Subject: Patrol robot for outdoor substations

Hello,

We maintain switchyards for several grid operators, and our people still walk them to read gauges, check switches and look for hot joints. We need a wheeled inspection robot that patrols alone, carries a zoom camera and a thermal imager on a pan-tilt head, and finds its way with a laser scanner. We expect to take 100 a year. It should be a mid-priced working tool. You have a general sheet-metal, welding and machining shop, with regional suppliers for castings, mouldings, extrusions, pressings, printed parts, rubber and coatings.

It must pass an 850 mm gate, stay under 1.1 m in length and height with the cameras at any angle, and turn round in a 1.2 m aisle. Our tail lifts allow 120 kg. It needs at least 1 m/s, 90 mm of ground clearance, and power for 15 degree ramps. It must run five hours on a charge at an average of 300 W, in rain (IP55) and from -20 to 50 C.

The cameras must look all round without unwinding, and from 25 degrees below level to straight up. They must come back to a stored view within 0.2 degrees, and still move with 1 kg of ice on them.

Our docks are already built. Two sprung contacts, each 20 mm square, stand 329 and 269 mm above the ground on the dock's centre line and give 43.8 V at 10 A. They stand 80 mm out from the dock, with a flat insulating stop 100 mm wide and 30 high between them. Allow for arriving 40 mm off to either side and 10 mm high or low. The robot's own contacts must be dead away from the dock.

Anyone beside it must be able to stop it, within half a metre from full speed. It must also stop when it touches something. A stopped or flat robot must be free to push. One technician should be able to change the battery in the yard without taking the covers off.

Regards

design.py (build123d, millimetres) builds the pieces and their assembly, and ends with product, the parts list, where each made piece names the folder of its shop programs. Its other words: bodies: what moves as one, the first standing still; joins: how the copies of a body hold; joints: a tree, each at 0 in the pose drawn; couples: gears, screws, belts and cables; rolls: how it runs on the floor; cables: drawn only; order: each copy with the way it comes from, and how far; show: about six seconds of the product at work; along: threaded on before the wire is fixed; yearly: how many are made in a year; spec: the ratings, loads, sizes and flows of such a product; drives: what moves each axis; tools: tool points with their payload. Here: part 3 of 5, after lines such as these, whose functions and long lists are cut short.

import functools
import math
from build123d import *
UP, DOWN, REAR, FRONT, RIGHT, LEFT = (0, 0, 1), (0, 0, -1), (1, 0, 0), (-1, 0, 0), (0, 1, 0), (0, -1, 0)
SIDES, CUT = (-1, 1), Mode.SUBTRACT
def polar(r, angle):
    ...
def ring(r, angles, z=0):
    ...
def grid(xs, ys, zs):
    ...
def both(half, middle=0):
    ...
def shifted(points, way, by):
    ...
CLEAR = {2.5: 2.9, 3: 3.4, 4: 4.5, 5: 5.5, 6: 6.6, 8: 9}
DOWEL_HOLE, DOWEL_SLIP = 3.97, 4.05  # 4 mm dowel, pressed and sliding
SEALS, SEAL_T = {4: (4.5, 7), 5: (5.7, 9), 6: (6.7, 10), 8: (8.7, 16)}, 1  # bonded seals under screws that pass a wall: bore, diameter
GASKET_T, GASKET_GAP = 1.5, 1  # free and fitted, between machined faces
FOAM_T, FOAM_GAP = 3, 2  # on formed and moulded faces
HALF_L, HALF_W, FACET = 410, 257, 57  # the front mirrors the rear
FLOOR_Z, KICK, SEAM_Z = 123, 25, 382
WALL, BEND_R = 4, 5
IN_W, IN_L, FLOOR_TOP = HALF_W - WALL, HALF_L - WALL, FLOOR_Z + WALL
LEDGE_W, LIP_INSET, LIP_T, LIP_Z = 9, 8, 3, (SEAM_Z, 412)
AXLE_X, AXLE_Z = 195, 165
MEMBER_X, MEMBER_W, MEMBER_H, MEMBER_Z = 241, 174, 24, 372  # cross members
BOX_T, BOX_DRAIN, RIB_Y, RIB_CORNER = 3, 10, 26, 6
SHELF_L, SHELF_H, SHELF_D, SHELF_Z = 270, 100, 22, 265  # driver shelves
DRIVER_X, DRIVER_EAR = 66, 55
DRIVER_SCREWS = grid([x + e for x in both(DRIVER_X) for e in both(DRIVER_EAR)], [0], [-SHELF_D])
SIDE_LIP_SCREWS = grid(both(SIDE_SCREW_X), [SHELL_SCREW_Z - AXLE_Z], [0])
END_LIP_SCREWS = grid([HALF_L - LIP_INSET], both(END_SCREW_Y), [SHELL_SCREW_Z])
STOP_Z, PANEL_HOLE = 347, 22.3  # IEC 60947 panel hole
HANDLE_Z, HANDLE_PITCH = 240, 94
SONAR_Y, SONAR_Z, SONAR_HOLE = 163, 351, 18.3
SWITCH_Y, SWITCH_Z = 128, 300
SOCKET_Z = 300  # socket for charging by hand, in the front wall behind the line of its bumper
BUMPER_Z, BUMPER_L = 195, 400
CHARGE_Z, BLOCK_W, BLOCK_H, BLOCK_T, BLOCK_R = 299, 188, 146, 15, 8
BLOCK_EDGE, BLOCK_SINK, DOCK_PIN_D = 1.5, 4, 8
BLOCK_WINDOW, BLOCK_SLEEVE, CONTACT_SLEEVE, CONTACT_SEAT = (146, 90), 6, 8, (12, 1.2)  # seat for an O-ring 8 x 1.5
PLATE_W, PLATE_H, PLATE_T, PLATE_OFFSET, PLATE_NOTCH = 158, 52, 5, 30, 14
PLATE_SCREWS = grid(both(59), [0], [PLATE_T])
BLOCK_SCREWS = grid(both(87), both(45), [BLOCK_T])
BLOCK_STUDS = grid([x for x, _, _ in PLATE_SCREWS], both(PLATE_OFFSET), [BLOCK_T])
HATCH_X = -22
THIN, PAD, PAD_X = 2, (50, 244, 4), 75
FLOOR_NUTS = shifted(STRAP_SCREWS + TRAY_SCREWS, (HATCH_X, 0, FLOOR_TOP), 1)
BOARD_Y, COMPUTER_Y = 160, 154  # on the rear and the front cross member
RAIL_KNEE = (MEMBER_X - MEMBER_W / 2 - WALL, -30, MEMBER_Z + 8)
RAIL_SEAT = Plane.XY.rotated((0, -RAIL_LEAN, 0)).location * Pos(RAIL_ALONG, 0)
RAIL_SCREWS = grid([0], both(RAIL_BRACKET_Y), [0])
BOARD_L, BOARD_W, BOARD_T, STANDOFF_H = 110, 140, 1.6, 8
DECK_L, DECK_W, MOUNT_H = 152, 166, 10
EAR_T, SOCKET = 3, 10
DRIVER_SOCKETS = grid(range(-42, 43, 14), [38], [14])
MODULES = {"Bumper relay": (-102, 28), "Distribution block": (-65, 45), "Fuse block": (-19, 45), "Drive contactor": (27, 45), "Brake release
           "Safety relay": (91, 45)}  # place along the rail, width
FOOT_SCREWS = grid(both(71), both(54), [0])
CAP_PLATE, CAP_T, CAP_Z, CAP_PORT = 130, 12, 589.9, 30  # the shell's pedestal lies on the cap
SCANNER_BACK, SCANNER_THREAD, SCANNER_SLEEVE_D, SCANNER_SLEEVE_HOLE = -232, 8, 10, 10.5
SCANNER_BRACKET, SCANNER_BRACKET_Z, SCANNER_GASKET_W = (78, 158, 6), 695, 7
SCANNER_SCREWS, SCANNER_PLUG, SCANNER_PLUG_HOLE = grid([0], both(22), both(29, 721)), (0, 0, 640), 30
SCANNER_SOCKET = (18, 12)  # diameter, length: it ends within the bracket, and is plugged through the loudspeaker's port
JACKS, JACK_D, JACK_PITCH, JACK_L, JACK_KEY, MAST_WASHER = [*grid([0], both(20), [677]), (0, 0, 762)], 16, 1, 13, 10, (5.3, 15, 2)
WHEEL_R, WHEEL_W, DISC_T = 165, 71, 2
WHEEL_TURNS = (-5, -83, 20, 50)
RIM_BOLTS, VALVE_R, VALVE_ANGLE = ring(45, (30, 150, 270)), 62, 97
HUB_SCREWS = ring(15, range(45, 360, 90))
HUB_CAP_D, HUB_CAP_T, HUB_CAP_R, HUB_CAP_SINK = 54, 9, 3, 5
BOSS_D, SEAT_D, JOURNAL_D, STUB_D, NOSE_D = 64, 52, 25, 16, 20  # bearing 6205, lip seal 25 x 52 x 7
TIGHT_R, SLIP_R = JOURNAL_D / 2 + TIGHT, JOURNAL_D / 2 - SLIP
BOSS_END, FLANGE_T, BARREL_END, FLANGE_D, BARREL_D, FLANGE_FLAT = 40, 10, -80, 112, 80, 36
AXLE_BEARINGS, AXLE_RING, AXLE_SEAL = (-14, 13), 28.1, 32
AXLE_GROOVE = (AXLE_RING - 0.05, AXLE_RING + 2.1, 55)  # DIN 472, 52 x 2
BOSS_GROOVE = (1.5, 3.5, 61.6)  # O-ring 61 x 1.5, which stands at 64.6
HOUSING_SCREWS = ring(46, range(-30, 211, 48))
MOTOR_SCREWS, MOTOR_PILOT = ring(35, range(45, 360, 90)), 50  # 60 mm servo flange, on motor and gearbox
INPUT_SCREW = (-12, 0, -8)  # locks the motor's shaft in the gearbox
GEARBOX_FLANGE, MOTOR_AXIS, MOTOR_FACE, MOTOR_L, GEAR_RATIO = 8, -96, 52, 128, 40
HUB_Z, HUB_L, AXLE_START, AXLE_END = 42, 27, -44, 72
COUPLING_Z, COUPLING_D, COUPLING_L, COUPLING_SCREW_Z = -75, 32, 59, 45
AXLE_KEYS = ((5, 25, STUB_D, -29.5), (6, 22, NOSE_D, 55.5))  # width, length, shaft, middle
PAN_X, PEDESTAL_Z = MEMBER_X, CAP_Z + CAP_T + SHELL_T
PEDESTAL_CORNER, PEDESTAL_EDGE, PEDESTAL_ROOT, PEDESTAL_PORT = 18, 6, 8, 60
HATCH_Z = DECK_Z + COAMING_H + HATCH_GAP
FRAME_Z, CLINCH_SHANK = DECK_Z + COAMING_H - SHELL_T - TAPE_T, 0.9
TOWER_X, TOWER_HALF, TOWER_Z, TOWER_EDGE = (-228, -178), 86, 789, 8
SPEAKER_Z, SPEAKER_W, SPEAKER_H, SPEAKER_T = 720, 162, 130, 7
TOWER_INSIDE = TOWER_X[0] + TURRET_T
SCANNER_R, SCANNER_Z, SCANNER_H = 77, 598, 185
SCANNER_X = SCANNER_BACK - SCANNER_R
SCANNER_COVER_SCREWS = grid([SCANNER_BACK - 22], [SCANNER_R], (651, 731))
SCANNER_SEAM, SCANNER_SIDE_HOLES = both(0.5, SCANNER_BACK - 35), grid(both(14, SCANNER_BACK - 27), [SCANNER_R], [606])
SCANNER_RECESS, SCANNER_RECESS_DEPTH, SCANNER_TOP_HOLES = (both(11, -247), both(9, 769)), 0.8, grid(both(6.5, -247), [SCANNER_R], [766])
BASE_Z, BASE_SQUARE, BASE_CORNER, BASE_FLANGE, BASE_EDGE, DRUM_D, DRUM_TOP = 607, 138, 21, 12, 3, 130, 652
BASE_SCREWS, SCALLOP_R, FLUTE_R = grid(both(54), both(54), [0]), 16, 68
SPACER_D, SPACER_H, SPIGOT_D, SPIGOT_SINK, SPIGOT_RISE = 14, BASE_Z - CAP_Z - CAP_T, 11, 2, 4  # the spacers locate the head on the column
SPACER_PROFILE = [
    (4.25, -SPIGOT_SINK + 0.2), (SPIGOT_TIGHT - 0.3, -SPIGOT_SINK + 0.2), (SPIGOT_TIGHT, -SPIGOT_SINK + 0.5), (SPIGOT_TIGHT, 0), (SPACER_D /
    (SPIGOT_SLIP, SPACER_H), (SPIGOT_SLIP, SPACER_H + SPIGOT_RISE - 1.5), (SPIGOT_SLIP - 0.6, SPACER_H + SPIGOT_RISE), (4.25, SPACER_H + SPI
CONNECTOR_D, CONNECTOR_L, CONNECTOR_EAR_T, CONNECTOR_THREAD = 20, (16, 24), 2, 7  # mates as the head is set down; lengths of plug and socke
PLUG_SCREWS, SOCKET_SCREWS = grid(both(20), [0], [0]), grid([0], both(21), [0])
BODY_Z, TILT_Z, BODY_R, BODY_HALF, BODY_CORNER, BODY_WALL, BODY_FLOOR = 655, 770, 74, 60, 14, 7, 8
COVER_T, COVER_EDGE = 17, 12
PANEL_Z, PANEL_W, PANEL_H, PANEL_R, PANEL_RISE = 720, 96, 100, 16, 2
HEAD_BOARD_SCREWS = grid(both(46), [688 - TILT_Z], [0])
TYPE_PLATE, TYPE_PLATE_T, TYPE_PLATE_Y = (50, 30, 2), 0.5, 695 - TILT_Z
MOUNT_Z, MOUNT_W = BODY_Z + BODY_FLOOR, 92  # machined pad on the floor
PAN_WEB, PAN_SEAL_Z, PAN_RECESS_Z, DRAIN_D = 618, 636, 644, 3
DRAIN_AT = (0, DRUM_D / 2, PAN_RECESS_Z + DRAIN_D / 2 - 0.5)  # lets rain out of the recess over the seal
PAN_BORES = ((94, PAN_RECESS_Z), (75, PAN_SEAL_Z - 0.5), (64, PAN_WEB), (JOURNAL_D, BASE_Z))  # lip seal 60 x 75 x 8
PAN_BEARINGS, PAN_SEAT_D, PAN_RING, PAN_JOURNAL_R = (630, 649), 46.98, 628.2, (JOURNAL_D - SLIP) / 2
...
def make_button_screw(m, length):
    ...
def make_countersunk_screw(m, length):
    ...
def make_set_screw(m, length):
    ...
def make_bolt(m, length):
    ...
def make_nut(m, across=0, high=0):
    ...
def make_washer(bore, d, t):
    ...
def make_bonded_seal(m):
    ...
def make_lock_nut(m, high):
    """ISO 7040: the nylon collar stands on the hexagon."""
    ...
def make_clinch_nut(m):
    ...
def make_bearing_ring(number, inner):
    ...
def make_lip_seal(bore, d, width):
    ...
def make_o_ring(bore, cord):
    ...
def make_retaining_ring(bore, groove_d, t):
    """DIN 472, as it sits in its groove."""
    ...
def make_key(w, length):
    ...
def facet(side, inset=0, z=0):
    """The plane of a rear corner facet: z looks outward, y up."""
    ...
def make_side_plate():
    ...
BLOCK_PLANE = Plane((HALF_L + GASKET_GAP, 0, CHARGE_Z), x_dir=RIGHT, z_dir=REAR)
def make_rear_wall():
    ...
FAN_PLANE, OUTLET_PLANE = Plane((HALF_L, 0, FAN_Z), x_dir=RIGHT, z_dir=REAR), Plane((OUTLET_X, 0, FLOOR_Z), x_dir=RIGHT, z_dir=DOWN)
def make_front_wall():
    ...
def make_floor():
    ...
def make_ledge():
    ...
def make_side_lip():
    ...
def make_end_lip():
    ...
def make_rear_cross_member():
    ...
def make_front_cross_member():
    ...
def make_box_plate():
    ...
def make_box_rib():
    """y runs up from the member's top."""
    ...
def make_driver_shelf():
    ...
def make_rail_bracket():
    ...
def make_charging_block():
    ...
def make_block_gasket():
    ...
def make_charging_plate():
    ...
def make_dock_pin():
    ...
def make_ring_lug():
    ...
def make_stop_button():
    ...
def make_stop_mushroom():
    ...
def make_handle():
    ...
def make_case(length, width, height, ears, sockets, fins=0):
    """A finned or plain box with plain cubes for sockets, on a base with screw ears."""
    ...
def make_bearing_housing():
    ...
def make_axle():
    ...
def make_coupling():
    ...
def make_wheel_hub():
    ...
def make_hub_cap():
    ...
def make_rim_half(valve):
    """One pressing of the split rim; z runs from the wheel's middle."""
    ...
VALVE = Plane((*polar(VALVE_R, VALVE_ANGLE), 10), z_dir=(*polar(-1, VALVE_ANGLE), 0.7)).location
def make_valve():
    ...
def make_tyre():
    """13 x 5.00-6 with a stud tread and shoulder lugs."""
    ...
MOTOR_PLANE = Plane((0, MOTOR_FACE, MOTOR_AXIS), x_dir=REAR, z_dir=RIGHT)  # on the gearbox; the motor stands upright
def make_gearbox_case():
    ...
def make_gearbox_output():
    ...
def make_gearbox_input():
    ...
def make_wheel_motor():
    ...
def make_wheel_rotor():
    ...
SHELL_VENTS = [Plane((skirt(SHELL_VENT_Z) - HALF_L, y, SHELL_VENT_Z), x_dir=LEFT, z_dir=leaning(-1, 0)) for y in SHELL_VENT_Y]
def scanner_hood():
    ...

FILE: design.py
def make_scanner():
    """SICK LMS511."""
    with BuildPart() as part:
        bosses([(SCANNER_X, 0, SCANNER_Z)], UP, 2 * SCANNER_R, SCANNER_H)
        block((SCANNER_X, SCANNER_BACK), both(SCANNER_R), (SCANNER_Z, SCANNER_Z + SCANNER_H))
        fillet(edges_at(part, SCANNER_Z + SCANNER_H), 4)
        extrude(scanner_hood(), SCANNER_R + 1, both=True, mode=CUT)
        bosses(shifted([SCANNER_PLUG], REAR, SCANNER_BACK), REAR, *SCANNER_SOCKET)
        holes(shifted(SCANNER_SCREWS, REAR, SCANNER_BACK), REAR, 6, SCANNER_THREAD)
        for side in SIDES:
            holes([(x, side * y, z) for x, y, z in SCANNER_COVER_SCREWS], (0, side, 0), 5, 10)
            holes([(x, side * y, z) for x, y, z in SCANNER_SIDE_HOLES + SCANNER_TOP_HOLES], (0, side, 0), 4, 6)
            block(SCANNER_RECESS[0], both(SCANNER_RECESS_DEPTH, side * SCANNER_R), SCANNER_RECESS[1], mode=CUT)
            block(SCANNER_SEAM, both(0.6, side * SCANNER_R), (SCANNER_Z, SCANNER_Z + SCANNER_H), mode=CUT)
        block(SCANNER_SEAM, both(SCANNER_R), both(0.6, SCANNER_Z + SCANNER_H), mode=CUT)
    return part.part


def make_scanner_window():
    with BuildPart() as part:
        with Locations((SCANNER_X, 0, 0)):
            add(turned([(0, 660), (73, 660), (71, 686), (60, 690), (44, 744), (70, 746), (73, 750), (73, 775), (0, 775)]))
        block(both(6, SCANNER_X + 30), both(SCANNER_R - 3), (660, 775))
        extrude(scanner_hood(), SCANNER_R + 1, both=True, mode=Mode.INTERSECT)
    return part.part


def make_scanner_cover():
    middle = sum(z for _, _, z in SCANNER_COVER_SCREWS) / 2
    with BuildPart() as part:
        extrude(outline([(-21, -32), (-4, -50), (11, -50), (11, 50), (-4, 50), (-21, 32)], 3), 2)
        holes([(0, z - middle, 2) for _, _, z in SCANNER_COVER_SCREWS], UP, CLEAR[5], 2)
    return part.part


# ================================================================ pan
def make_head_spacer():
    return turned(SPACER_PROFILE)


def make_head_plug():
    """z runs up from the underside of the pan base."""
    r, low = CONNECTOR_D / 2, -CONNECTOR_L[0]
    with BuildPart() as part:
        revolve(half_section([(0, low), (r - 2, low), (r, low + 4), (r, -CONNECTOR_EAR_T), (r + 4, -CONNECTOR_EAR_T), (r + 4, 0), (0, 0)]), Axis.Z)
        extrude(key_outline(8, 2 * PLUG_SCREWS[1][0] + 8), -CONNECTOR_EAR_T)
        holes(PLUG_SCREWS, UP, CLEAR[3], CONNECTOR_EAR_T)
        add(make_slip_ring_plug(0), mode=CUT)
    return part.part


def make_slip_ring_plug(grip=PLUG_GRIP):
    """Keyed by a flat; it sits in the back of the head plug."""
    d, length, depth = RING_PLUG
    with BuildPart() as part:
        disc(d + grip, -depth, length - depth)
        block((d / 2 - 1, d), both(d), (-depth, 0), mode=CUT)
    return part.part


def make_head_socket():
    """z runs up from the top of the column's cap."""
    with BuildPart() as part:
        disc(CAP_PORT - 2, -CONNECTOR_L[1], CONNECTOR_EAR_T)
        extrude(Rot(0, 0, 90) * key_outline(8, 2 * SOCKET_SCREWS[1][1] + 8), CONNECTOR_EAR_T)
        bores([(0, 0, CONNECTOR_EAR_T)], UP, CONNECTOR_D + 0.4, CONNECTOR_L[0] - SPACER_H + CONNECTOR_EAR_T)
        holes(SOCKET_SCREWS, DOWN, CLEAR[3], CONNECTOR_EAR_T)
    return part.part


def make_base_gasket():
    with BuildPart() as part:
        extrude(rectangle(BASE_SQUARE - 2, BASE_SQUARE - 2, BASE_CORNER - 2), FOAM_T)
        disc(PEDESTAL_PORT + 20, 0, FOAM_T, CUT)
        holes(BASE_SCREWS, DOWN, SPACER_D + 1, FOAM_T)
    return part.part


def make_pan_base():
    shoulder = BASE_Z + BASE_FLANGE
    with BuildPart() as part:
        extrude(rectangle(BASE_SQUARE, BASE_SQUARE, BASE_CORNER, (0, 0, BASE_Z)), BASE_FLANGE)
        chamfer(edges_at(part, shoulder), BASE_EDGE)
        with BuildSketch(Plane.XY.offset(shoulder)):
            Circle(DRUM_D / 2)
            with Locations([p[:2] for p in BASE_SCREWS]):
                Circle(SCALLOP_R, mode=CUT)
            with Locations([p[:2] for p in ring(FLUTE_R, [a + b for a in range(0, 360, 90) for b in (-21, 21)])]):
                Circle(7, mode=CUT)
        extrude(amount=DRUM_TOP - shoulder)
        top = DRUM_TOP
        for d, z in PAN_BORES:
            bores([(0, 0, top)], UP, d, top - z)
            top = z
        counterbores(shifted(PAN_SHAFT_SCREWS, UP, BASE_Z), DOWN, 5, PAN_SHAFT_SINK, PAN_WEB - BASE_Z)
        holes(shifted(BASE_SCREWS, UP, shoulder), UP, CLEAR[8], BASE_FLANGE)
        holes(shifted(BASE_SCREWS, UP, BASE_Z), DOWN, SPIGOT_D, SPIGOT_RISE + 0.5)
        blind_threads(shifted(PLUG_SCREWS, UP, BASE_Z), DOWN, 3, CONNECTOR_THREAD)
        holes([DRAIN_AT], RIGHT, DRAIN_D, 19)
    return part.part


PAN_KEY_Z = MOUNT_Z + GEAR_Z + GEAR_L / 2 - 0.5


def make_pan_shaft():
    with BuildPart() as part:
        revolve(half_section(PAN_SHAFT_PROFILE), Axis.Z)
        d, top = LEAD_ROOM
        revolve(half_section([(0, BASE_Z), (d / 2, BASE_Z), (d / 2, top), (0, top + drill_point(d))]), Axis.Z, mode=CUT)
        key_slot(*GEAR_KEY, PAN_KEY_Z)
        holes(shifted(PAN_SHAFT_SCREWS, UP, PAN_WEB), DOWN, 5, PAN_FLANGE_T)
        blind_threads(SLIP_RING_SCREWS, UP, 2.5, SLIP_RING_THREAD)
    return part.part


PAN_BRACKET_HOLES, PAN_DOWEL_HOLES = shifted(BRACKET_SCREWS, UP, BODY_Z), shifted(BRACKET_DOWELS, UP, BODY_Z)


def make_pan_hub():
    with BuildPart() as part:
        revolve(half_section(PAN_HUB_PROFILE), Axis.Z)
        groove(*PAN_GROOVE, PAN_SEAT_D - 1)
        holes(shifted(PAN_HUB_SCREWS, UP, BODY_Z) + PAN_BRACKET_HOLES, UP, CLEAR[5], PAN_HUB_FLANGE)
        blind_threads(shifted(ENCODER_SCREWS, UP, MOUNT_Z), UP, 3, ENCODER_THREAD)
    return part.part


def make_bearing_spacer():
    return turned(BEARING_SPACER_PROFILE)


def make_inner_spacer():
    return turned(INNER_SPACER_PROFILE)


def make_locknut():
    with BuildPart() as part:
        add(make_washer(JOURNAL_D, 38, 9))
        with PolarLocations(19, 4, 45):
            Box(4, 5, 18, mode=CUT)
    return part.part


def make_slip_ring():
    with BuildPart() as part:
        disc(PAN_BORE - 0.1, -18, 0)
        disc(24, 0, 2)
        disc(6.1, -12, 2, CUT)
        holes(shifted(SLIP_RING_SCREWS, DOWN, PAN_TOP), DOWN, CLEAR[2.5], 2)
    return part.part


def make_slip_ring_rotor():
    with BuildPart() as part:
        disc(6, -11.9, 5)
        block(both(3), (-18, 5), (5, 9), 1)  # driving tab
    return part.part


def make_slip_ring_fork():
    x = FORK_SCREWS[0][0]
    with BuildPart() as part:
        extrude(outline([(x - 4, WORM_Y + 11), (x - 4, 12), (-8, -6), (-8, -18), (8, -18), (8, 12), (x + 4, 15), (x + 4, WORM_Y + 11)], 1.5), THIN)
        block(both(3.4), (-20, 7), (0, THIN), 1, CUT)
        holes([(x, y, 0) for x, y, _ in FORK_SCREWS], DOWN, CLEAR[3], THIN)
    return part.part


# ================================================================ head body and its side covers
def arch(inset):
    """The head seen from the side, about the tilt axis."""
    r, low = BODY_R - inset, BODY_Z - TILT_Z + inset
    with BuildSketch() as sketch:
        with BuildLine():
            FilletPolyline((-r, 0), (-r, low), (r, low), (r, 0), radius=BODY_CORNER - inset)
            ThreePointArc((r, 0), (0, r), (-r, 0))
        make_face()
    return sketch.sketch


@functools.cache
def body_room(stock=0):
    """The section of the room inside the head, over the floor's pad and between the lugs for screws and dowels."""
    with BuildSketch() as sketch:
        add(arch(BODY_WALL))
        with Locations((0, BODY_Z - TILT_Z)):
            Rectangle(MOUNT_W, 2 * (BODY_FLOOR + stock), mode=CUT)
        for x, y, _ in COVER_SCREWS:
            with Locations(Location((x, y, 0), math.degrees(math.atan2(max(y, 0), x))) * Pos(10, 0)):
                SlotCenterToCenter(20, 2 * LUG_R, mode=CUT)
        with Locations([(x, -45) for x in both(65)]):
            RectangleRounded(20, 16, 4, mode=CUT)
        offset(amount=-LUG_ROOT)
        offset(amount=LUG_ROOT)
    return sketch.sketch


def side_face(side):
    """Where a cover lies on the head body: z looks outward, y up."""
    return Plane((0, side * BODY_HALF, TILT_Z), x_dir=(-side, 0, 0), z_dir=(0, side, 0))


def head_blank(stock):
    """The outside of the casting, drafted from its middle, with stock on both side faces."""
    middle = Plane.XZ.shift_origin((0, 0, TILT_Z))
    with BuildSketch() as panel:
        Polygon(*[(u * PANEL_W / 2, v * (PANEL_H / 2 - abs(u))) for v in SIDES for u in (v, 0, -v)], align=None)
        fillet([v for v in panel.vertices() if abs(v.X) > 1], PANEL_R)
    with BuildPart() as part:
        for x in SIDES:
            extrude(Plane((x * (BODY_R - 1), 0, PANEL_Z), x_dir=(0, x, 0), z_dir=(x, 0, 0)) * panel.sketch, PANEL_RISE + 2, dir=(x, 0, 0), taper=45)
        extrude(middle * arch(-PANEL_RISE - 0.5), BODY_HALF, both=True, taper=1, mode=Mode.INTERSECT)
        extrude(middle * arch(-1), BODY_HALF + stock, both=True, taper=1)
    return part.part


BODY_UNDERSIDE = BODY_Z - 3  # all that is cast below the machined face is milled away

def make_head_body():
    with BuildPart() as part:
        add(head_blank(0))
        extrude(side_face(-1) * body_room(), -2 * BODY_HALF, mode=CUT)
        block(both(BODY_R), both(BODY_HALF), (BODY_UNDERSIDE, BODY_Z), mode=CUT)
        bores([(0, 0, BODY_Z)], DOWN, PAN_PILOT_D, BODY_FLOOR)
        holes(shifted(PAN_HUB_SCREWS, UP, BODY_Z), DOWN, 5, BODY_FLOOR)
        holes(PAN_BRACKET_HOLES, DOWN, CLEAR[5], BODY_FLOOR)
        holes(PAN_DOWEL_HOLES, DOWN, DOWEL_HOLE, BODY_FLOOR)
        holes([TILT_MESH_HOLE], FRONT, 5, BODY_WALL + 2)
        for side in SIDES:
            face = side_face(side)
            blind_threads([face.from_local_coords(p) for p in COVER_SCREWS], face.z_dir, 4, COVER_THREAD)
            holes([face.from_local_coords(p) for p in COVER_DOWELS], face.z_dir, DOWEL_HOLE, DOWEL_DEPTHS[0])
    return part.part


def seal_path(offset=0):
    return arch(COVER_GROOVE[0] + offset)


def side_cover():
    """What both covers share: bearing and seal seats, seal groove, hollow, screw and dowel holes."""
    with BuildPart() as part:
        extrude(arch(0), COVER_T)
        fillet(edges_at(part, COVER_T), COVER_EDGE)
        with BuildSketch():
            add(seal_path(-COVER_GROOVE[1] / 2))
            add(seal_path(COVER_GROOVE[1] / 2), mode=CUT)
        extrude(amount=COVER_GROOVE[2], mode=CUT)
        with BuildSketch() as hollow:
            with Locations((0, -73)):
                Rectangle(102, 62)
            with Locations([(x + math.copysign(5, x), y) for x, y, _ in HEAD_BOARD_SCREWS]):
                SlotCenterToCenter(10, 10, mode=CUT)
            fillet([v for v in hollow.vertices() if abs(v.X) > 50.9], 4.5)
        extrude(amount=COVER_POCKET, mode=CUT)
        bores([(0, 0, 0)], DOWN, *TILT_SEAT)
        disc(SHAFT_HOLE, 0, COVER_T, CUT)
        bores([(0, 0, COVER_T)], UP, *TILT_SEAL)
        counterbores(shifted(COVER_SCREWS, UP, COVER_T), UP, 4, COVER_SINK, COVER_T)
        holes(COVER_DOWELS, DOWN, DOWEL_SLIP, DOWEL_DEPTHS[1])
    return part.part


TILT_DRIVE = Plane((0, 0, 0), x_dir=(0, -1, 0), z_dir=DOWN)  # on the left cover: worm upright in front of the shaft, belt below
TILT_BRACKET_HOLES = [tuple(TILT_DRIVE.from_local_coords(p)) for p in BRACKET_SCREWS]
TILT_ENCODER_HOLES = [tuple(TILT_DRIVE.from_local_coords(p)) for p in ENCODER_SCREWS]
TILT_DOWEL_HOLES = [tuple(TILT_DRIVE.from_local_coords(p)) for p in BRACKET_DOWELS]
BUFFER_ANGLES = (STOP_MARGIN - TILT_RANGE[0], -STOP_MARGIN - TILT_RANGE[1])  # where the pin meets them
STOP_ANGLES = (BUFFER_ANGLES[0] + BUFFER_ANGLE, BUFFER_ANGLES[1] - BUFFER_ANGLE)


def type_plate_recess():
    w, h, r = TYPE_PLATE
    return rectangle(w + 0.6, h + 0.6, r + 0.3, (0, TYPE_PLATE_Y, COVER_T))


def make_drive_cover():
    with BuildPart() as part:
        add(side_cover())
        counterbores(shifted(TILT_BRACKET_HOLES, UP, COVER_T), UP, 5, BRACKET_SINK, COVER_T)
        counterbores(shifted(HEAD_BOARD_SCREWS, UP, COVER_T), UP, 4, BOARD_SINK, COVER_T)
        blind_threads(TILT_ENCODER_HOLES, DOWN, 3, ENCODER_THREAD)
        holes(TILT_DOWEL_HOLES, DOWN, DOWEL_HOLE, BRACKET_DOWEL_DEPTH)
        extrude(type_plate_recess(), -TYPE_PLATE_T, mode=CUT)
    return part.part


def make_type_plate():
    with BuildPart() as part:
        extrude(rectangle(*TYPE_PLATE), TYPE_PLATE_T)
    return part.part


def make_stop_cover():
    with BuildPart() as part:
        add(side_cover())
        with BuildSketch(Plane.XY.offset(COVER_T)):
            SlotArc(Edge.make_circle(STOP_R, start_angle=STOP_ANGLES[1], end_angle=STOP_ANGLES[0]), STOP_GROOVE[0])
        extrude(amount=-STOP_GROOVE[1], mode=CUT)
    return part.part


def make_cover_seal():
    path = seal_path().face().outer_wire()
    with BuildPart() as part:
        with BuildSketch(Plane(path @ 0, z_dir=path % 0)):
            Circle(0.75)
        sweep(path=path)
    return part.part


def make_tilt_buffer():
    """Fills one end of the groove, with a cradle for the pin."""
    with BuildPart() as part:
        with BuildSketch():
            SlotArc(Edge.make_circle(STOP_R, start_angle=0, end_angle=BUFFER_ANGLE), STOP_GROOVE[0])
            with Locations((STOP_R, 0)):
                Circle(STOP_PIN[0] / 2, mode=CUT)
            with Locations((STOP_R, STOP_PIN[0] / 4 - STOP_GROOVE[0])):
                Rectangle(2 * STOP_GROOVE[0], 2 * STOP_GROOVE[0], mode=CUT)
        extrude(amount=BUFFER_T)
    return part.part


def make_cable_clip():
    """z runs from the wall that it is glued to."""
    with BuildPart() as part:
        block(both(9), both(9), (0, 2), 2)
        block(both(2), both(2), (0, CLIP_REACH))
        bosses([(0, 2, CLIP_REACH)], LEFT, 15, 4)
        holes([(0, 2, CLIP_REACH)], RIGHT, 12, 4)
    return part.part


HEAD_BOARD_HOLES = [(x, y - HEAD_BOARD_Y, 0) for x, y, _ in HEAD_BOARD_SCREWS]


def make_head_board():
    with BuildPart() as part:
        extrude(rectangle(HEAD_BOARD_L, HEAD_BOARD_W, 3), BOARD_T)
        holes(HEAD_BOARD_HOLES, DOWN, 4.3, BOARD_T)
    return part.part


# ================================================================ worm drive
def make_worm():
    """One start, right-handed, 20 degree flanks."""
    tip, root, flank = WORM_D / 2 + MODULE + 0.2, WORM_ROOT / 2, math.tan(math.radians(FLANK))
    width = lambda r: WORM_LEAD / 4 + (r - WORM_D / 2) * flank
    with BuildPart() as part:
        revolve(half_section(WORM_PROFILE), Axis.Z)
        gap = half_section([(root, -width(root)), (tip, -width(tip)), (tip, width(tip)), (root, width(root))]).face()
        turn = Solid.sweep(gap, Wire([Edge.make_helix(WORM_LEAD, WORM_LEAD, WORM_D / 2)]), is_frenet=True)
        for k in range(-5, 5):
            add(Pos(0, 0, k * WORM_LEAD) * turn, mode=CUT)
        block((WORM_FLAT, 4), both(3), (PULLEY_X, WORM_END), mode=CUT)
    return part.part


def tooth_gap(beside):
    """The gap that the worm's thread rolls out of the wheel, in a plane beside their middle."""
    pitch_r, lean, rise = GEAR_D / 2, math.tan(math.radians(FLANK)), WORM_LEAD / 2 / math.pi

    def flank(side, depth):
        r = math.hypot(WORM_D / 2 + depth, beside)
        along = side * (WORM_LEAD / 4 + BACKLASH / 2 - (r - WORM_D / 2) * lean) + rise * math.asin(beside / r)
        touch = depth / (side * lean * (WORM_D / 2 + depth) / r + rise * beside / r ** 2)
        return (*polar(math.hypot(touch, pitch_r - depth), math.degrees(math.atan2(touch, pitch_r - depth) + (along - touch) / pitch_r)), GEAR_FACE / 2 + beside)

    root, tip = math.sqrt((WORM_D / 2 + 1.5 * MODULE) ** 2 - beside ** 2) - WORM_D / 2, -1.6 * MODULE
    a, b = ([flank(side, depth) for depth in (root, (root + tip) / 2, tip)] for side in SIDES)
    return Wire([Edge.make_three_point_arc(*a), Edge.make_line(a[2], b[2]), Edge.make_three_point_arc(*b[::-1]), Edge.make_line(b[0], a[0])])


def make_worm_wheel():
    gap = Solid.make_loft([tooth_gap(k * (GEAR_FACE + 0.2) / 4) for k in range(-2, 3)])
    with BuildPart() as part:
        revolve(half_section(GEAR_PROFILE), Axis.Z)
        with Locations((0, 0, GEAR_FACE / 2)):
            Torus(WORM_Y, WORM_D / 2 - MODULE, mode=CUT)  # the throat
        with PolarLocations(0, TEETH, 180 / TEETH):
            add(gap, mode=CUT)
        keyway(6, JOURNAL_D, GEAR_L)
        holes([GEAR_SET_SCREW], REAR, 4, GEAR_HUB / 2)
    return part.part


WORM_AXIS = Plane((0, WORM_Y, WORM_Z), x_dir=RIGHT, z_dir=REAR)
STEPPER_FACE = Plane((CHEEK_OUT[1], WORM_Y, WORM_Z + BELT_SPAN), x_dir=RIGHT, z_dir=REAR)


def notches():
    """Open toward the wheel, so that the bracket slides onto its dowels as the worm enters the throat."""
    with BuildSketch() as sketch:
        for (x, y, _), w in zip(BRACKET_DOWELS, (DOWEL_SLIP, DOWEL_SLIP + 2 * MESH_TRAVEL)):
            start = WORM_Y - BRACKET_HALF - w
            with Locations((x, (start + y) / 2)):
                SlotCenterToCenter(y - start, w, rotation=90)
    return sketch.sketch


def make_worm_bracket():
    side = [(CHEEK_OUT[0], 0), (CHEEK_OUT[1], 0), (CHEEK_OUT[1], CHEEK_TOPS[1]), (CHEEK_IN, CHEEK_TOPS[1]), (CHEEK_IN, BRACKET_BASE),
            (-CHEEK_IN, BRACKET_BASE), (-CHEEK_IN, CHEEK_TOPS[0]), (CHEEK_OUT[0], CHEEK_TOPS[0])]
    with BuildPart() as part:
        extrude(outline(side, plane=Plane.XZ.offset(-WORM_Y)), BRACKET_HALF, both=True)
        bores([WORM_AXIS.offset(CHEEK_OUT[1]).origin], REAR, WORM_SEAT, WORM_SEAT_DEPTH)
        holes([WORM_AXIS.offset(CHEEK_OUT[0]).origin], FRONT, WORM_CLEAR, 3)
        holes(BRACKET_SCREWS, DOWN, 5, BRACKET_BASE)
        blind_threads(PLATE_FIXINGS[::2], REAR, 3, PLATE_THREAD)
        holes(PLATE_FIXINGS[1::2], REAR, 3, CHEEK_OUT[1] - CHEEK_IN)
        blind_threads(FORK_SCREWS, UP, 3, FORK_THREAD)
        extrude(notches(), NOTCH_DEPTH, mode=CUT)
        holes([MESH_SCREW], RIGHT, 3, MESH_SCREW[1] - MESH_DOWEL[1])
    return part.part


def make_motor_plate():
    """Holds the worm's outer bearing in; the motor slides in its slots to tension the belt."""
    foot, top = -WORM_Z - BELT_SPAN + 0.5, STEPPER / 2
    with BuildPart() as part:
        with BuildSketch():
            add(outline([(-13, foot), (13, foot), (13, -30), (top, -22), (top, top), (-top, top), (-top, -22), (-13, -30)], 2))
            SlotCenterToCenter(1.5, 22.4, rotation=90, mode=CUT)
            with Locations([p[:2] for p in STEPPER_SCREWS]):
                SlotCenterToCenter(1.5, CLEAR[3], rotation=90, mode=CUT)
        extrude(amount=MOTOR_PLATE_T)
        holes([(0, -BELT_SPAN, 0)], DOWN, WORM_CLEAR, MOTOR_PLATE_T)
        holes([STEPPER_FACE.to_local_coords(Vector(p)) for p in PLATE_FIXINGS], DOWN, CLEAR[3], MOTOR_PLATE_T)
    return part.part


def make_stepper():
    a, b = STEPPER / 2, STEPPER / 2 - 4
    with BuildPart() as part:
        extrude(outline([(a, -b), (a, b), (b, a), (-b, a), (-a, b), (-a, -b), (-b, -a), (b, -a)]), -STEPPER_L)
        disc(22, 0, 2)
        holes(STEPPER_SCREWS, UP, 3, STEPPER_THREAD)
        disc(5.1, 2 - STEPPER_L, 2, CUT)
        disc(22.3, 6.9 - STEPPER_L, -6.9, CUT)
    return part.part


def make_stepper_rotor():
    with BuildPart() as part:
        disc(5, 3 - STEPPER_L, WORM_END - CHEEK_OUT[1])
        disc(22, 7 - STEPPER_L, -7)
        block((2, 3), both(3), (4, WORM_END), mode=CUT)
    return part.part


def pulley_r(teeth):
    return teeth / math.pi - 0.25  # GT2: 2 mm pitch, pitch line 0.25 outside the tips


def make_pulley(teeth, bore):
    r = pulley_r(teeth)
    with BuildPart() as part:
        revolve(half_section([(bore / 2, 0), (7.5, 0), (7.5, 6), (r, 6), (r, 13), (r + 0.8, 13), (r + 0.8, 14), (bore / 2, 14)]), Axis.Z)
        holes(ring(r - 0.15, [k * 360 / teeth for k in range(teeth)], 13), UP, 1.15, 7)
        holes([(7.5, 0, 3)], REAR, 3, 7.5)
    return part.part


def make_belt():
    with BuildPart() as part:
        for grow, mode in ((0.7, Mode.ADD), (0, CUT)):
            a, b = (pulley_r(teeth) + grow for teeth in PULLEY_TEETH)
            lean = math.degrees(math.asin((a - b) / BELT_SPAN))
            low, high = polar(a, lean), (polar(b, lean)[0], BELT_SPAN + polar(b, lean)[1])
            with BuildSketch():
                with BuildLine():
                    ThreePointArc((-low[0], low[1]), (0, -a), low)
                    Line(low, high)
                    ThreePointArc(high, (0, BELT_SPAN + b), (-high[0], high[1]))
                    Line((-high[0], high[1]), (-low[0], low[1]))
                make_face()
            extrude(amount=6, mode=mode)
    return part.part


def make_encoder():
    with BuildPart() as part:
        extrude(key_outline(10, 64), 2)
        disc(48, 0, 8)
        disc(29, 0, 8, CUT)
        disc(38.4, 1.8, 6.2, CUT)
        holes(ENCODER_SCREWS, DOWN, CLEAR[3], 2)
    return part.part


def make_encoder_ring():
    return turned([(12.52, -2), (14.3, -2), (14.3, 2), (19, 2), (19, 6), (14.3, 6), (14.3, GEAR_Z), (12.52, GEAR_Z)])


# ================================================================ tilt shaft and cameras
TILT_KEYS = ((*GEAR_KEY, -BODY_HALF + GEAR_Z + GEAR_L / 2 - 0.5), *((*TILT_HUB_KEY, s * (TILT_HUB_Y + TILT_HUB_T / 2)) for s in SIDES))
DOG_HOLES = grid([-SLIP_R], [0], both(TILT_HUB_Y + TILT_HUB_T / 2))


def make_tilt_shaft():
    """Keys and the cable port lie on +x, which points down while the cameras are level."""
    with BuildPart() as part:
        revolve(half_section(TILT_SHAFT_PROFILE), Axis.Z)
        for key in TILT_KEYS:
            key_slot(*key)
        holes([(JOURNAL_D, 0, 0)], REAR, TILT_PORT, JOURNAL_D)
        holes(DOG_HOLES, FRONT, *DOG_HOLE)
    return part.part


STOP_PIN_AT = (0, STOP_R, 0)
TILT_SET_SCREW = (-TILT_HUB_D / 2, 0, TILT_HUB_T / 2)


def make_tilt_hub():
    with BuildPart() as part:
        revolve(half_section(TILT_HUB_PROFILE), Axis.Z)
        keyway(6, JOURNAL_D, TILT_HUB_T)
        counterbores(TILT_HUB_SCREWS, DOWN, 4, TILT_HUB_SINK, TILT_HUB_T)
        holes([STOP_PIN_AT], DOWN, STOP_PIN_HOLE, TILT_HUB_T)
        holes([TUBE_DOWEL], DOWN, DOWEL_HOLE, TILT_HUB_T)
        holes([TILT_SET_SCREW], FRONT, 6, TILT_HUB_D / 2)
    return part.part


def tube_section(pad):
    """The camera profile with its seven screw bosses; the wall on +x, toward the head, is pad thick."""
    with BuildSketch() as sketch:
        RectangleRounded(TUBE_W, TUBE_H, TUBE_R)
        with Locations(((TUBE_WALL - pad) / 2, 0)):
            RectangleRounded(TUBE_W - TUBE_WALL - pad, TUBE_H - 2 * TUBE_WALL, TUBE_R - TUBE_WALL, mode=CUT)
        with Locations([(x + math.copysign(0.5, x) * bool(x), y + math.copysign(0.5, y) * bool(y)) for x, y, _ in PORTS]):
            RectangleRounded(2 * PORT_R + 1, 2 * PORT_R + 1, 3)
    return sketch.sketch


TUBE_SIDE = Plane((TUBE_W / 2, 0, 0), x_dir=LEFT, z_dir=REAR)
TUBE_THREADS = [tuple(TUBE_SIDE.from_local_coords(p)) for p in TILT_HUB_SCREWS]
TUBE_DOWEL_HOLE = tuple(TUBE_SIDE.from_local_coords(TUBE_DOWEL))


def make_camera_tube():
    with BuildPart() as part:
        extrude(tube_section(TUBE_PAD), TUBE_L / 2, both=True)
        for way in (UP, DOWN):
            blind_threads(shifted(PORTS, way, TUBE_L / 2), way, 3, PORT_THREAD)
        holes([TUBE_SIDE.origin], REAR, *TUBE_BORE)
        holes([TUBE_SIDE.origin], REAR, *TUBE_SEAT)
        holes([TUBE_SIDE.origin], REAR, TUBE_PORT, 2 * TUBE_PAD)
        holes([TUBE_DOWEL_HOLE], REAR, DOWEL_SLIP, TUBE_DOWEL_DEPTH)
        holes(TUBE_THREADS, REAR, 4, TUBE_PAD)
    return part.part


def make_camera_gasket():
    with BuildPart() as part:
        with BuildSketch():
            add(tube_section(TUBE_WALL))
            RectangleRounded(END_W, END_H, END_R)
            add(rectangle(TUBE_W - 1, TUBE_H - 1, TUBE_R) - tube_section(TUBE_WALL), mode=CUT)
        extrude(amount=GASKET_T)
        holes(PORTS, DOWN, PORT_SPACER_D, GASKET_T)
    return part.part


def make_rear_cap():
    with BuildPart() as part:
        extrude(rectangle(END_W, END_H, END_R), REAR_CAP_T)
        fillet(edges_at(part, REAR_CAP_T), REAR_CAP_EDGE)
        extrude(rectangle(66, 124, 8), REAR_CAP_HOLLOW, mode=CUT)
        countersinks(shifted(PORTS, UP, REAR_CAP_T), UP, 3, REAR_CAP_T)
    return part.part


def make_desiccant():
    with BuildPart() as part:
        block(both(20), both(30), (-8, 0), 6)
        fillet(edges_at(part, -8), 3)
    return part.part


def front_plate():
    """What both front plates share: visor, window seat and the threads for retainer and sled; z runs forward from its back."""
    tip = FACE_T + VISOR_L
    with BuildPart() as part:
        extrude(rectangle(END_W, END_H, END_R), tip)
        extrude(rectangle(END_W - 2 * VISOR_T, END_H - 2 * VISOR_T, VISOR_CORNER, (0, 0, FACE_T)), VISOR_L, mode=CUT)
        block(both(END_W), (-END_H, VISOR_LOW), (FACE_T, tip), mode=CUT)
        fillet([e for e in edges_at(part, tip) if abs(e.center().Y - VISOR_LOW) < 0.01], VISOR_R)
        bores([(0, LENS_Z, 0)], DOWN, WINDOW_SEAT, FACE_T - WINDOW_LIP)
        holes([(0, LENS_Z, 0)], DOWN, WINDOW_D, FACE_T)
        countersinks(shifted(PORTS, UP, FACE_T), UP, 3, FACE_T)
        blind_threads(RETAINER_SCREWS + SLED_SCREWS, DOWN, 3, FACE_THREAD)
    return part.part


def home_recess():
    """The room that the spindle's pin sweeps, opposite the arm."""
    r, _, corner = HOME_RECESS
    first, last = 180 + WIPER_PARK - HOME_MARGIN, 180 + WIPER_PARK + WIPER_SWEEP + HOME_MARGIN
    apex = polar(-HOME_PIN[0] / 2 / math.sin(math.radians(last - first) / 2), (first + last) / 2)
    with BuildSketch() as sketch:
        Circle(r)
        Polygon(apex, *[tuple(Vector(apex) + Vector(polar(2 * r, a)))[:2] for a in (first, (first + last) / 2, last)], align=None, mode=Mode.INTERSECT)
        fillet([v for v in sketch.vertices() if abs(math.hypot(v.X, v.Y) - r) < 0.01], corner)
    return Pos(0, WIPER_Z) * sketch.sketch


def make_zoom_front_plate():
    with BuildPart() as part:
        add(front_plate())
        extrude(rectangle(*LAMP_WINDOW, 4, (0, LAMP_Z, 0)), FACE_T, mode=CUT)
        extrude(rectangle(LAMP_WINDOW[0] + 2 * LAMP_LAP, LAMP_WINDOW[1] + 2 * LAMP_LAP, 6, (0, LAMP_Z, 0)), FACE_T - LAMP_LIP, mode=CUT)
        holes([(0, WIPER_Z, 0)], DOWN, *BUSH_SEAT)
        extrude(home_recess(), HOME_RECESS[1], dir=UP, mode=CUT)
        bores([(0, WIPER_Z, BUSH_SEAT[1])], DOWN, BUSH_D, FACE_T)
        blind_threads(WIPER_SCREWS, DOWN, 3, FACE_THREAD)
    return part.part


def make_thermal_front_plate():
    with BuildPart() as part:
        add(front_plate())
        holes([(0, LAMP_Z, 0)], DOWN, LIGHT_SENSOR_D, FACE_T)
    return part.part


def make_window():
    """Stepped, so that it lies flush with the front plate."""
    step = FACE_T - WINDOW_LIP - WINDOW_GAP
    a, b = WINDOW_D / 2 - 0.3, WINDOW_SEAT / 2 - 0.25
    return turned([(0, FACE_T - WINDOW_T), (b, FACE_T - WINDOW_T), (b, step), (a, step), (a, FACE_T), (0, FACE_T)])


def make_window_retainer():
    with BuildPart() as part:
        with BuildSketch() as flange:
            with Locations((0, LENS_Z)):
                Circle(RETAINER_D / 2)
            with Locations([p[:2] for p in RETAINER_SCREWS]):
                Circle(4)
            fillet([v for v in flange.vertices() if abs(math.hypot(v.X, v.Y - LENS_Z) - RETAINER_D / 2) < 0.01 and abs(v.Y - LENS_Z) > 0.01], 3.2)
        extrude(amount=-RETAINER_T)
        bosses([(0, LENS_Z, 0)], UP, WINDOW_SEAT - 0.4, FACE_T - WINDOW_T)
        holes([(0, LENS_Z, FACE_T)], UP, RETAINER_BORE, FACE_T + RETAINER_T)
        holes(RETAINER_SCREWS, UP, CLEAR[3], RETAINER_T)
    return part.part


def make_lead_plug(use, grip=PLUG_GRIP):
    """z runs out of its socket."""
    (ways, x), (t, length, depth) = LEAD_PLUGS[use], LEAD_PLUG
    with BuildPart() as part:
        block(both(((ways - 1) * LEAD_PITCH + 3) / 2, x), both((t + grip) / 2), (-depth, length - depth))
    return part.part


def make_socket_strip():
    w, h, depth = SOCKET_STRIP
    with BuildPart() as part:
        block(both(w / 2), both(h / 2), (-depth, 0), 1)
        add([make_lead_plug(use, 0) for use in LEAD_PLUGS], mode=CUT)
    return part.part


def make_lamp_glass():
    with BuildPart() as part:
        extrude(rectangle(LAMP_WINDOW[0] + 2 * LAMP_LAP - 1, LAMP_WINDOW[1] + 2 * LAMP_LAP - 1, 5.5), -LAMP_GLASS_T)
    return part.part


def make_light_sensor():
    return turned([(0, 1), (LIGHT_SENSOR_D / 2 - 0.05, 1), (LIGHT_SENSOR_D / 2 - 0.05, FACE_T), (6.5, FACE_T), (6, FACE_T + 1.5), (3, FACE_T + 2), (0, FACE_T + 2)])


def make_fill_lamp():
    with BuildPart() as part:
        block(both(SLED_W / 2), (26, 61), (-THIN, 0), 3)
        block(both(17), both(7, LAMP_Z), (0, 7), 3)
        for x in range(-16, 17, 8):
            block(both(2, x), (30, 57), (-22, -THIN))
        bosses(grid(both(8.5), [LAMP_Z], [7]), UP, 12, 1)
        holes(SLED_SCREWS, UP, CLEAR[3], THIN)
    return part.part


def make_camera_sled():
    """x runs forward to the front plate's back, z up from the tilt axis."""
    with BuildPart() as part:
        extrude(strip(SLED_LINE, SLED_T, SLED_BEND_R, Plane.XZ), SLED_W / 2, both=True)
        holes(SLED_HOLES, REAR, CLEAR[3], SLED_T)
        extrude(Plane.YZ * rectangle(36, 16, 3, (0, LAMP_Z, 0)), -SLED_T, mode=CUT)
        block(*SLED_CUTOUT, (SLED_Z, SLED_Z + SLED_T), 5, CUT)
        holes(CAMERA_SCREWS, UP, CLEAR[3], SLED_T)
    return part.part


def make_camera(lens_d):
    """A camera block that hangs under its sled."""
    with BuildPart() as part:
        block((-100, -22), both(25), (LENS_Z - 29, SLED_Z), 3)
        block((-106, -100), both(7), both(3), 0.5)  # socket, which takes its pigtail on the bench
        bosses([(-22, 0, LENS_Z)], REAR, lens_d, 24)
        turned_holes([(2, 0, LENS_Z)], REAR, [(0, 0), (lens_d / 2 - 3, 0), (lens_d / 2 - 6, -5), (lens_d / 4, -3), (0, -2.5)])
        holes(shifted(CAMERA_SCREWS, DOWN, SLED_T), UP, 3, 8)
    return part.part


# ================================================================ wiper: z runs forward from the front plate's back
def make_wiper_motor():
    with BuildPart() as part:
        extrude(key_outline(10, 35), -THIN)
        disc(16, -52, 0)
        disc(4.1, -10, 0, CUT)
        holes(shifted(WIPER_SCREWS, LEFT, WIPER_Z), UP, CLEAR[3], THIN)
    return part.part


def make_wiper_motor_shaft():
    with BuildPart() as part:
        disc(4, -9.9, 3.3)
        for side in SIDES:
            block(both(1, side * 2), both(2), (0.3, 4), mode=CUT)
    return part.part


def make_wiper_bush():
    return turned(BUSH_PROFILE)


HOME_PIN_AT = (-COLLAR_D / 2, 0, HOME_PIN_Z)


def make_wiper_spindle():
    with BuildPart() as part:
        revolve(half_section(SPINDLE_PROFILE), Axis.Z)
        groove(*SPINDLE_GROOVE, SPINDLE_D)
        block(both(SPINDLE_SLOT[0] / 2), both(6), (0, SPINDLE_SLOT[1]), mode=CUT)
        holes([HOME_PIN_AT], FRONT, *HOME_PIN_HOLE)
        for side in SIDES:
            block(both(6), both(2, side * (SPINDLE_FLATS / 2 + 2)), (SPINDLE_END, SPINDLE_END + ARM_T), mode=CUT)
        blind_threads([(0, 0, SPINDLE_PROFILE[-1][1])], UP, 3, SPINDLE_THREAD)
    return part.part


def make_wiper_arm():
    with BuildPart() as part:
        extrude(strip(ARM_LINE, ARM_T, ARM_BEND_R, Plane.XZ), ARM_W / 2, both=True)
        with BuildSketch(Plane.XY.offset(SPINDLE_END)):
            Circle(SPINDLE_D / 2 + 0.05)
            Rectangle(2 * SPINDLE_D, SPINDLE_FLATS + 0.1, mode=Mode.INTERSECT)
        extrude(amount=ARM_T, mode=CUT)
        holes(BLADE_SCREWS, DOWN, CLEAR[3], ARM_T)
    return part.part


def make_wiper_blade():
    """Its lip is drawn 0.2 into the window that it presses on."""
    half = [(0.4, -0.2), (1, 2), (2.6, 2.5), (2.6, BLADE_H)]
    with BuildPart() as part:
        extrude(outline([(y, FACE_T + z) for y, z in half + [(-y, z) for y, z in reversed(half)]], plane=Plane.YZ.offset(BLADE[0])), BLADE[1] - BLADE[0])
        holes(BLADE_SCREWS, UP, 3, 5.5)
    return part.part


# ================================================================ where things stand
def side_plane(side, x=0):
    return Plane((x, side * IN_W, AXLE_Z), x_dir=(-side, 0, 0), z_dir=(0, side, 0)).location


def spread(frames, places, part):
    return [frame * place * part for frame in frames for place in places]


def along(*heights):
    return [Pos(0, 0, z) for z in heights]


HERE, FLIP = [Location()], Rot(0, 180, 0)
WHEELS = {"rear left wheel": (AXLE_X, -1), "front left wheel": (-AXLE_X, -1), "rear right wheel": (AXLE_X, 1), "front right wheel": (-AXLE_X, 1)}
WALLS = [side_plane(side) for side in SIDES]
ENDS = [Location(), Rot(0, 0, 180)]
DRIVES = [side_plane(side, x) for x, side in WHEELS.values()]
AXLES = [drive * Rot(0, 0, turn) for drive, turn in zip(DRIVES, WHEEL_TURNS)]
RIMS = [axle * Pos(0, 0, WHEEL_W) for axle in AXLES]
MOTORS = [drive * Pos(0, 0, BARREL_END) * MOTOR_PLANE.location for drive in DRIVES]
SHELVES = [wall * Pos(0, SHELF_Z - AXLE_Z) for wall in WALLS]
FACETS = [facet(side).location for side in SIDES]
HANDLES = [end * place * Pos(0, HANDLE_Z) for end in ENDS for place in FACETS]
BUMPERS = [end * Pos(HALF_L, 0, BUMPER_Z) for end in ENDS]
STOPS = [end * place * Pos(0, STOP_Z) for end in ENDS for place in FACETS]
SONARS = [end * place for end in ENDS for place in seats(grid([HALF_L], both(SONAR_Y), [SONAR_Z]), REAR)]
SWITCH, = seats([(HALF_L, SWITCH_Y, SWITCH_Z)], REAR)
INLET, = seats([(-HALF_L, -SWITCH_Y, SOCKET_Z)], FRONT)
FAN, OUTLET, HIGH_VENTS = ENDS[1] * FAN_PLANE.location, OUTLET_PLANE.location, [plane.location for plane in SHELL_VENTS]
BLOCK = BLOCK_PLANE.location
PLATES = [BLOCK * Rot(0, 0, turn) * Pos(0, PLATE_OFFSET, BLOCK_T) for turn in (0, 180)]
TRAY = Pos(HATCH_X, 0, FLOOR_TOP)
MEMBERS = REAR_MEMBER, FRONT_MEMBER = [Pos(x, 0, MEMBER_Z) for x in (MEMBER_X, -MEMBER_X)]
COMPUTER = FRONT_MEMBER * Pos(0, COMPUTER_Y, MOUNT_H)
POWER_BOARD = REAR_MEMBER * Pos(0, BOARD_Y, STANDOFF_H)
RAIL = Pos(RAIL_KNEE) * RAIL_SEAT
ON_RAIL = {name: RAIL * Pos(0, y) for name, (y, _) in MODULES.items()}
HATCH, HATCH_FRAME = Pos(HATCH_X, 0, HATCH_Z), Pos(HATCH_X, 0, FRAME_Z)

SPEAKER = Plane((TOWER_X[1] + FOAM_GAP, 0, SPEAKER_Z), x_dir=RIGHT, z_dir=REAR).location
SQUEEZED, FOAM = Pos(0, 0, -(GASKET_T + GASKET_GAP) / 2), Pos(0, 0, -(FOAM_T + FOAM_GAP) / 2)  # a gasket under a face, drawn unsqueezed
SIDE_LIPS = [wall * Pos(0, 0, WALL - LIP_INSET) for wall in WALLS]
LIP_HOLES = [*(lip * place for lip in SIDE_LIPS for place in seats(SIDE_LIP_SCREWS, UP)), *(end * place for end in ENDS for place in seats(END_LIP_SCREWS, REAR))]
HANDLE_HOLES = grid([0], both(HANDLE_PITCH / 2), [0])
SCANNER_COVERS = [Plane((SCANNER_COVER_SCREWS[0][0], s * SCANNER_R, 691), x_dir=REAR, z_dir=(0, s, 0)).location for s in SIDES]
JACK_ENDS = seats(JACKS, REAR, TOWER_INSIDE + SCANNER_BRACKET[2] + JACK_L)
HEAD = Pos(PAN_X, 0, 0)
COVERS = [HEAD * side_face(side).location for side in SIDES]
HEAD_BOARD = COVERS[0] * Pos(0, HEAD_BOARD_Y) * FLIP
WORM_DRIVES = PAN_DRIVE, TILT_MOUNT = [HEAD * Pos(0, 0, MOUNT_Z), COVERS[0] * TILT_DRIVE.location]
WORMS = [drive * WORM_AXIS.location * Rot(0, 0, 180) for drive in WORM_DRIVES]
STEPPERS = [drive * STEPPER_FACE.location for drive in WORM_DRIVES]
TILT_SHAFT = Plane((PAN_X, 0, TILT_Z), x_dir=DOWN, z_dir=RIGHT).location
TILT_HUBS = [Plane((PAN_X, side * TILT_HUB_Y, TILT_Z), x_dir=DOWN, z_dir=(0, side, 0)).location for side in SIDES]
TUBES = [Plane((PAN_X, side * LENS_Y, TILT_Z), x_dir=(0, -side, 0), z_dir=(-side, 0, 0)).location for side in SIDES]
FACES = ZOOM, THERMAL = [Plane((PAN_X + FACE_X, side * LENS_Y, TILT_Z), x_dir=RIGHT, z_dir=REAR).location for side in SIDES]
BACKS = [Plane((PAN_X - FACE_X, side * LENS_Y, TILT_Z), x_dir=LEFT, z_dir=FRONT).location for side in SIDES]
SLEDS = [Pos(PAN_X + FACE_X, side * LENS_Y, TILT_Z) for side in SIDES]
STRIPS = [Plane((PAN_X + SOCKET_STRIP_X, side * (LENS_Y + TUBE_W / 2 - TUBE_WALL - SOCKET_STRIP[2]), TILT_Z - 34), x_dir=UP, z_dir=(0, -side, 0)).location for side in SIDES]
WIPER = ZOOM * Pos(0, WIPER_Z) * Rot(0, 0, WIPER_PARK)

if __name__ == "__main__":
    cap, button, sunk, seal = make_cap_screw, make_button_screw, make_countersunk_screw, make_bonded_seal
    panel_nut, small_panel_nut = make_nut(22, 27, 5), make_nut(12, 16, 3)
    assembly = Compound(children=[
        make_floor(),  # Floor-1
        *spread(WALLS, HERE, make_side_plate()),  # Side plate
        make_rear_wall(),  # Rear wall-1
        ENDS[1] * make_front_wall(),  # Front wall-1
        Pos(0, 0, SEAM_Z - LIP_T) * make_ledge(),  # Ledge-1
        *spread(SIDE_LIPS, HERE, make_side_lip()),  # Side lip
        *spread(ENDS, HERE, make_end_lip()),  # End lip
        REAR_MEMBER * make_rear_cross_member(),  # Rear cross member-1
        REAR_MEMBER * Pos(0, 0, -MEMBER_H) * make_box_plate(),  # Box plate-1
        *spread([REAR_MEMBER], [Plane.XZ.offset(y - BOX_T / 2).location for y in both(RIB_Y)], make_box_rib()),  # Box rib
        FRONT_MEMBER * make_front_cross_member(),  # Front cross member-1
        *spread(SHELVES, HERE, make_driver_shelf()),  # Driver shelf
        *spread([Pos(RAIL_KNEE)], [Pos(p) for p in RAIL_SCREWS], make_rail_bracket()),  # Rail bracket
        *spread(HERE, seats(FLOOR_NUTS, DOWN, WALL), make_clinch_nut(6)),  # Floor nut
        *spread(MEMBERS, seats(FOOT_SCREWS, DOWN, WALL), make_clinch_nut(6)),  # Foot nut
        *spread(LIP_HOLES, [Pos(0, 0, -LIP_T) * FLIP], make_clinch_nut(5)),  # Lip nut

        *spread(DRIVES, HERE, make_bearing_housing()),  # Bearing housing
        *spread(DRIVES, along(sum(BOSS_GROOVE[:2]) / 2), make_o_ring(61, 1.5)),  # Housing O-ring
        *spread(DRIVES, seats(HOUSING_SCREWS, UP, WALL), seal(6)),  # Housing screw seal
        *spread(DRIVES, seats(HOUSING_SCREWS, UP, WALL + SEAL_T), cap(6, 16)),  # Housing screw, thread lock
        *spread(DRIVES, along(*AXLE_BEARINGS), make_bearing_ring(6205, False)),  # Axle bearing outer ring
        *spread(DRIVES, along(*AXLE_BEARINGS), make_bearing_ring(6205, True)),  # Axle bearing inner ring
        *spread(DRIVES, along(AXLE_RING), make_retaining_ring(SEAT_D, AXLE_GROOVE[2], 2)),  # Axle retaining ring
        *spread(DRIVES, along(AXLE_SEAL), make_lip_seal(JOURNAL_D, SEAT_D, 7)),  # Axle seal
        *spread(AXLES, HERE, make_axle()),  # Axle
        *spread(AXLES, [key_seat(*AXLE_KEYS[0]).location], make_key(*AXLE_KEYS[0][:2])),  # Coupling key
        *spread(AXLES, [key_seat(*AXLE_KEYS[1]).location], make_key(*AXLE_KEYS[1][:2])),  # Hub key
        *spread(AXLES, along(COUPLING_Z), make_coupling()),  # Coupling
        *spread(AXLES, seats([(0, STUB_D / 2 + 8, COUPLING_Z + COUPLING_SCREW_Z)], RIGHT), make_set_screw(5, 8)),  # Coupling set screw, thread lock
        *spread(DRIVES, along(BARREL_END), make_gearbox_case()),  # Gearbox
        *spread(AXLES, along(BARREL_END), make_gearbox_output()),  # Gearbox output
        *spread(MOTORS, HERE, make_gearbox_input()),  # Gearbox input
        *spread(DRIVES, seats(MOTOR_SCREWS, DOWN, GEARBOX_FLANGE - BARREL_END), cap(5, 16)),  # Gearbox screw, thread lock
        *spread(MOTORS, HERE, make_wheel_motor()),  # Wheel motor
        *spread(MOTORS, HERE, make_wheel_rotor()),  # Wheel motor rotor
        *spread(MOTORS, seats(MOTOR_SCREWS, UP, GEARBOX_FLANGE), cap(5, 16)),  # Motor screw, thread lock
        *spread(MOTORS, seats([INPUT_SCREW], FRONT), make_set_screw(4, 5)),  # Input set screw, thread lock
        *spread(AXLES, along(HUB_Z), make_wheel_hub()),  # Wheel hub
        *spread(RIMS, HERE, make_rim_half(True)),  # Outer rim
        *spread(RIMS, [FLIP], make_rim_half(False)),  # Inner rim
        *spread(RIMS, [VALVE], make_valve()),  # Tyre valve
        *spread(RIMS, seats(RIM_BOLTS, DOWN, DISC_T), make_bolt(8, 16)),  # Rim bolt, thread lock
        *spread(RIMS, seats(RIM_BOLTS, UP, DISC_T), make_nut(8)),  # Rim nut
        *spread(DRIVES, along(WHEEL_W), make_tyre()),  # Tyre
        *spread(RIMS, along(DISC_T), make_hub_cap()),  # Hub cap
        *spread(RIMS, seats(HUB_SCREWS, UP, DISC_T + HUB_CAP_T - HUB_CAP_SINK), cap(5, 16)),  # Wheel screw, thread lock
        *spread(RIMS, along(DISC_T + HUB_CAP_T - HUB_CAP_SINK), cap(8, 20)),  # Axle screw, thread lock
        *spread(SHELVES, [Pos(x, 0, -SHELF_D) * FLIP for x in both(DRIVER_X)], make_case(98, 76, 34, grid(both(DRIVER_EAR), [0], [0]), DRIVER_SOCKETS, 7)),  # Servo driver
        *spread(SHELVES, seats(DRIVER_SCREWS, DOWN, EAR_T), cap(4, 8)),  # Driver screw, thread lock

        BLOCK * SQUEEZED * make_block_gasket(),  # Block gasket-1
        BLOCK * make_charging_block(),  # Charging block-1
        *spread([BLOCK], seats(BLOCK_SCREWS, DOWN, BLOCK_SINK), make_washer(4.3, BLOCK_SLEEVE, BLOCK_T - BLOCK_SINK + GASKET_GAP)),  # Block sleeve
        *spread([BLOCK], seats(BLOCK_SCREWS, UP, -BLOCK_SINK), cap(4, 16)),  # Block screw, thread lock
        *spread([BLOCK], seats(BLOCK_STUDS, DOWN), make_washer(5.3, CONTACT_SLEEVE, BLOCK_T)),  # Contact sleeve
        *spread([BLOCK], seats(BLOCK_STUDS, DOWN, CONTACT_SEAT[1] / 2), make_o_ring(CONTACT_SLEEVE, 1.5)),  # Contact O-ring
        *spread(PLATES, HERE, make_charging_plate()),  # Charging plate
        *spread(PLATES, seats(PLATE_SCREWS, UP), sunk(5, 30)),  # Plate screw, thread lock
        *spread([BLOCK], [Pos(x, y) * Rot(0, 0, 90 - math.copysign(90, x)) * FLIP for x, y, _ in BLOCK_STUDS], make_ring_lug()),  # Ring lug
        *spread([BLOCK], seats(BLOCK_STUDS, DOWN, BLOCK_T + 1), make_lock_nut(5, 6.2)),  # Plate nut
        BLOCK * make_dock_pin(),  # Dock sensor-1
        *spread(STOPS, HERE, make_stop_button()),  # Emergency stop
        *spread(STOPS, HERE, make_stop_mushroom()),  # Emergency stop button
        *spread(HANDLES, HERE, make_handle()),  # Handle
        *spread(HANDLES, seats(HANDLE_HOLES, UP, 6), cap(6, 20)),  # Handle screw
        *spread(HANDLES, seats(HANDLE_HOLES, DOWN, WALL), seal(6)),  # Handle screw seal
        *spread(HANDLES, seats(HANDLE_HOLES, DOWN, WALL + SEAL_T), make_lock_nut(6, 7)),  # Handle nut
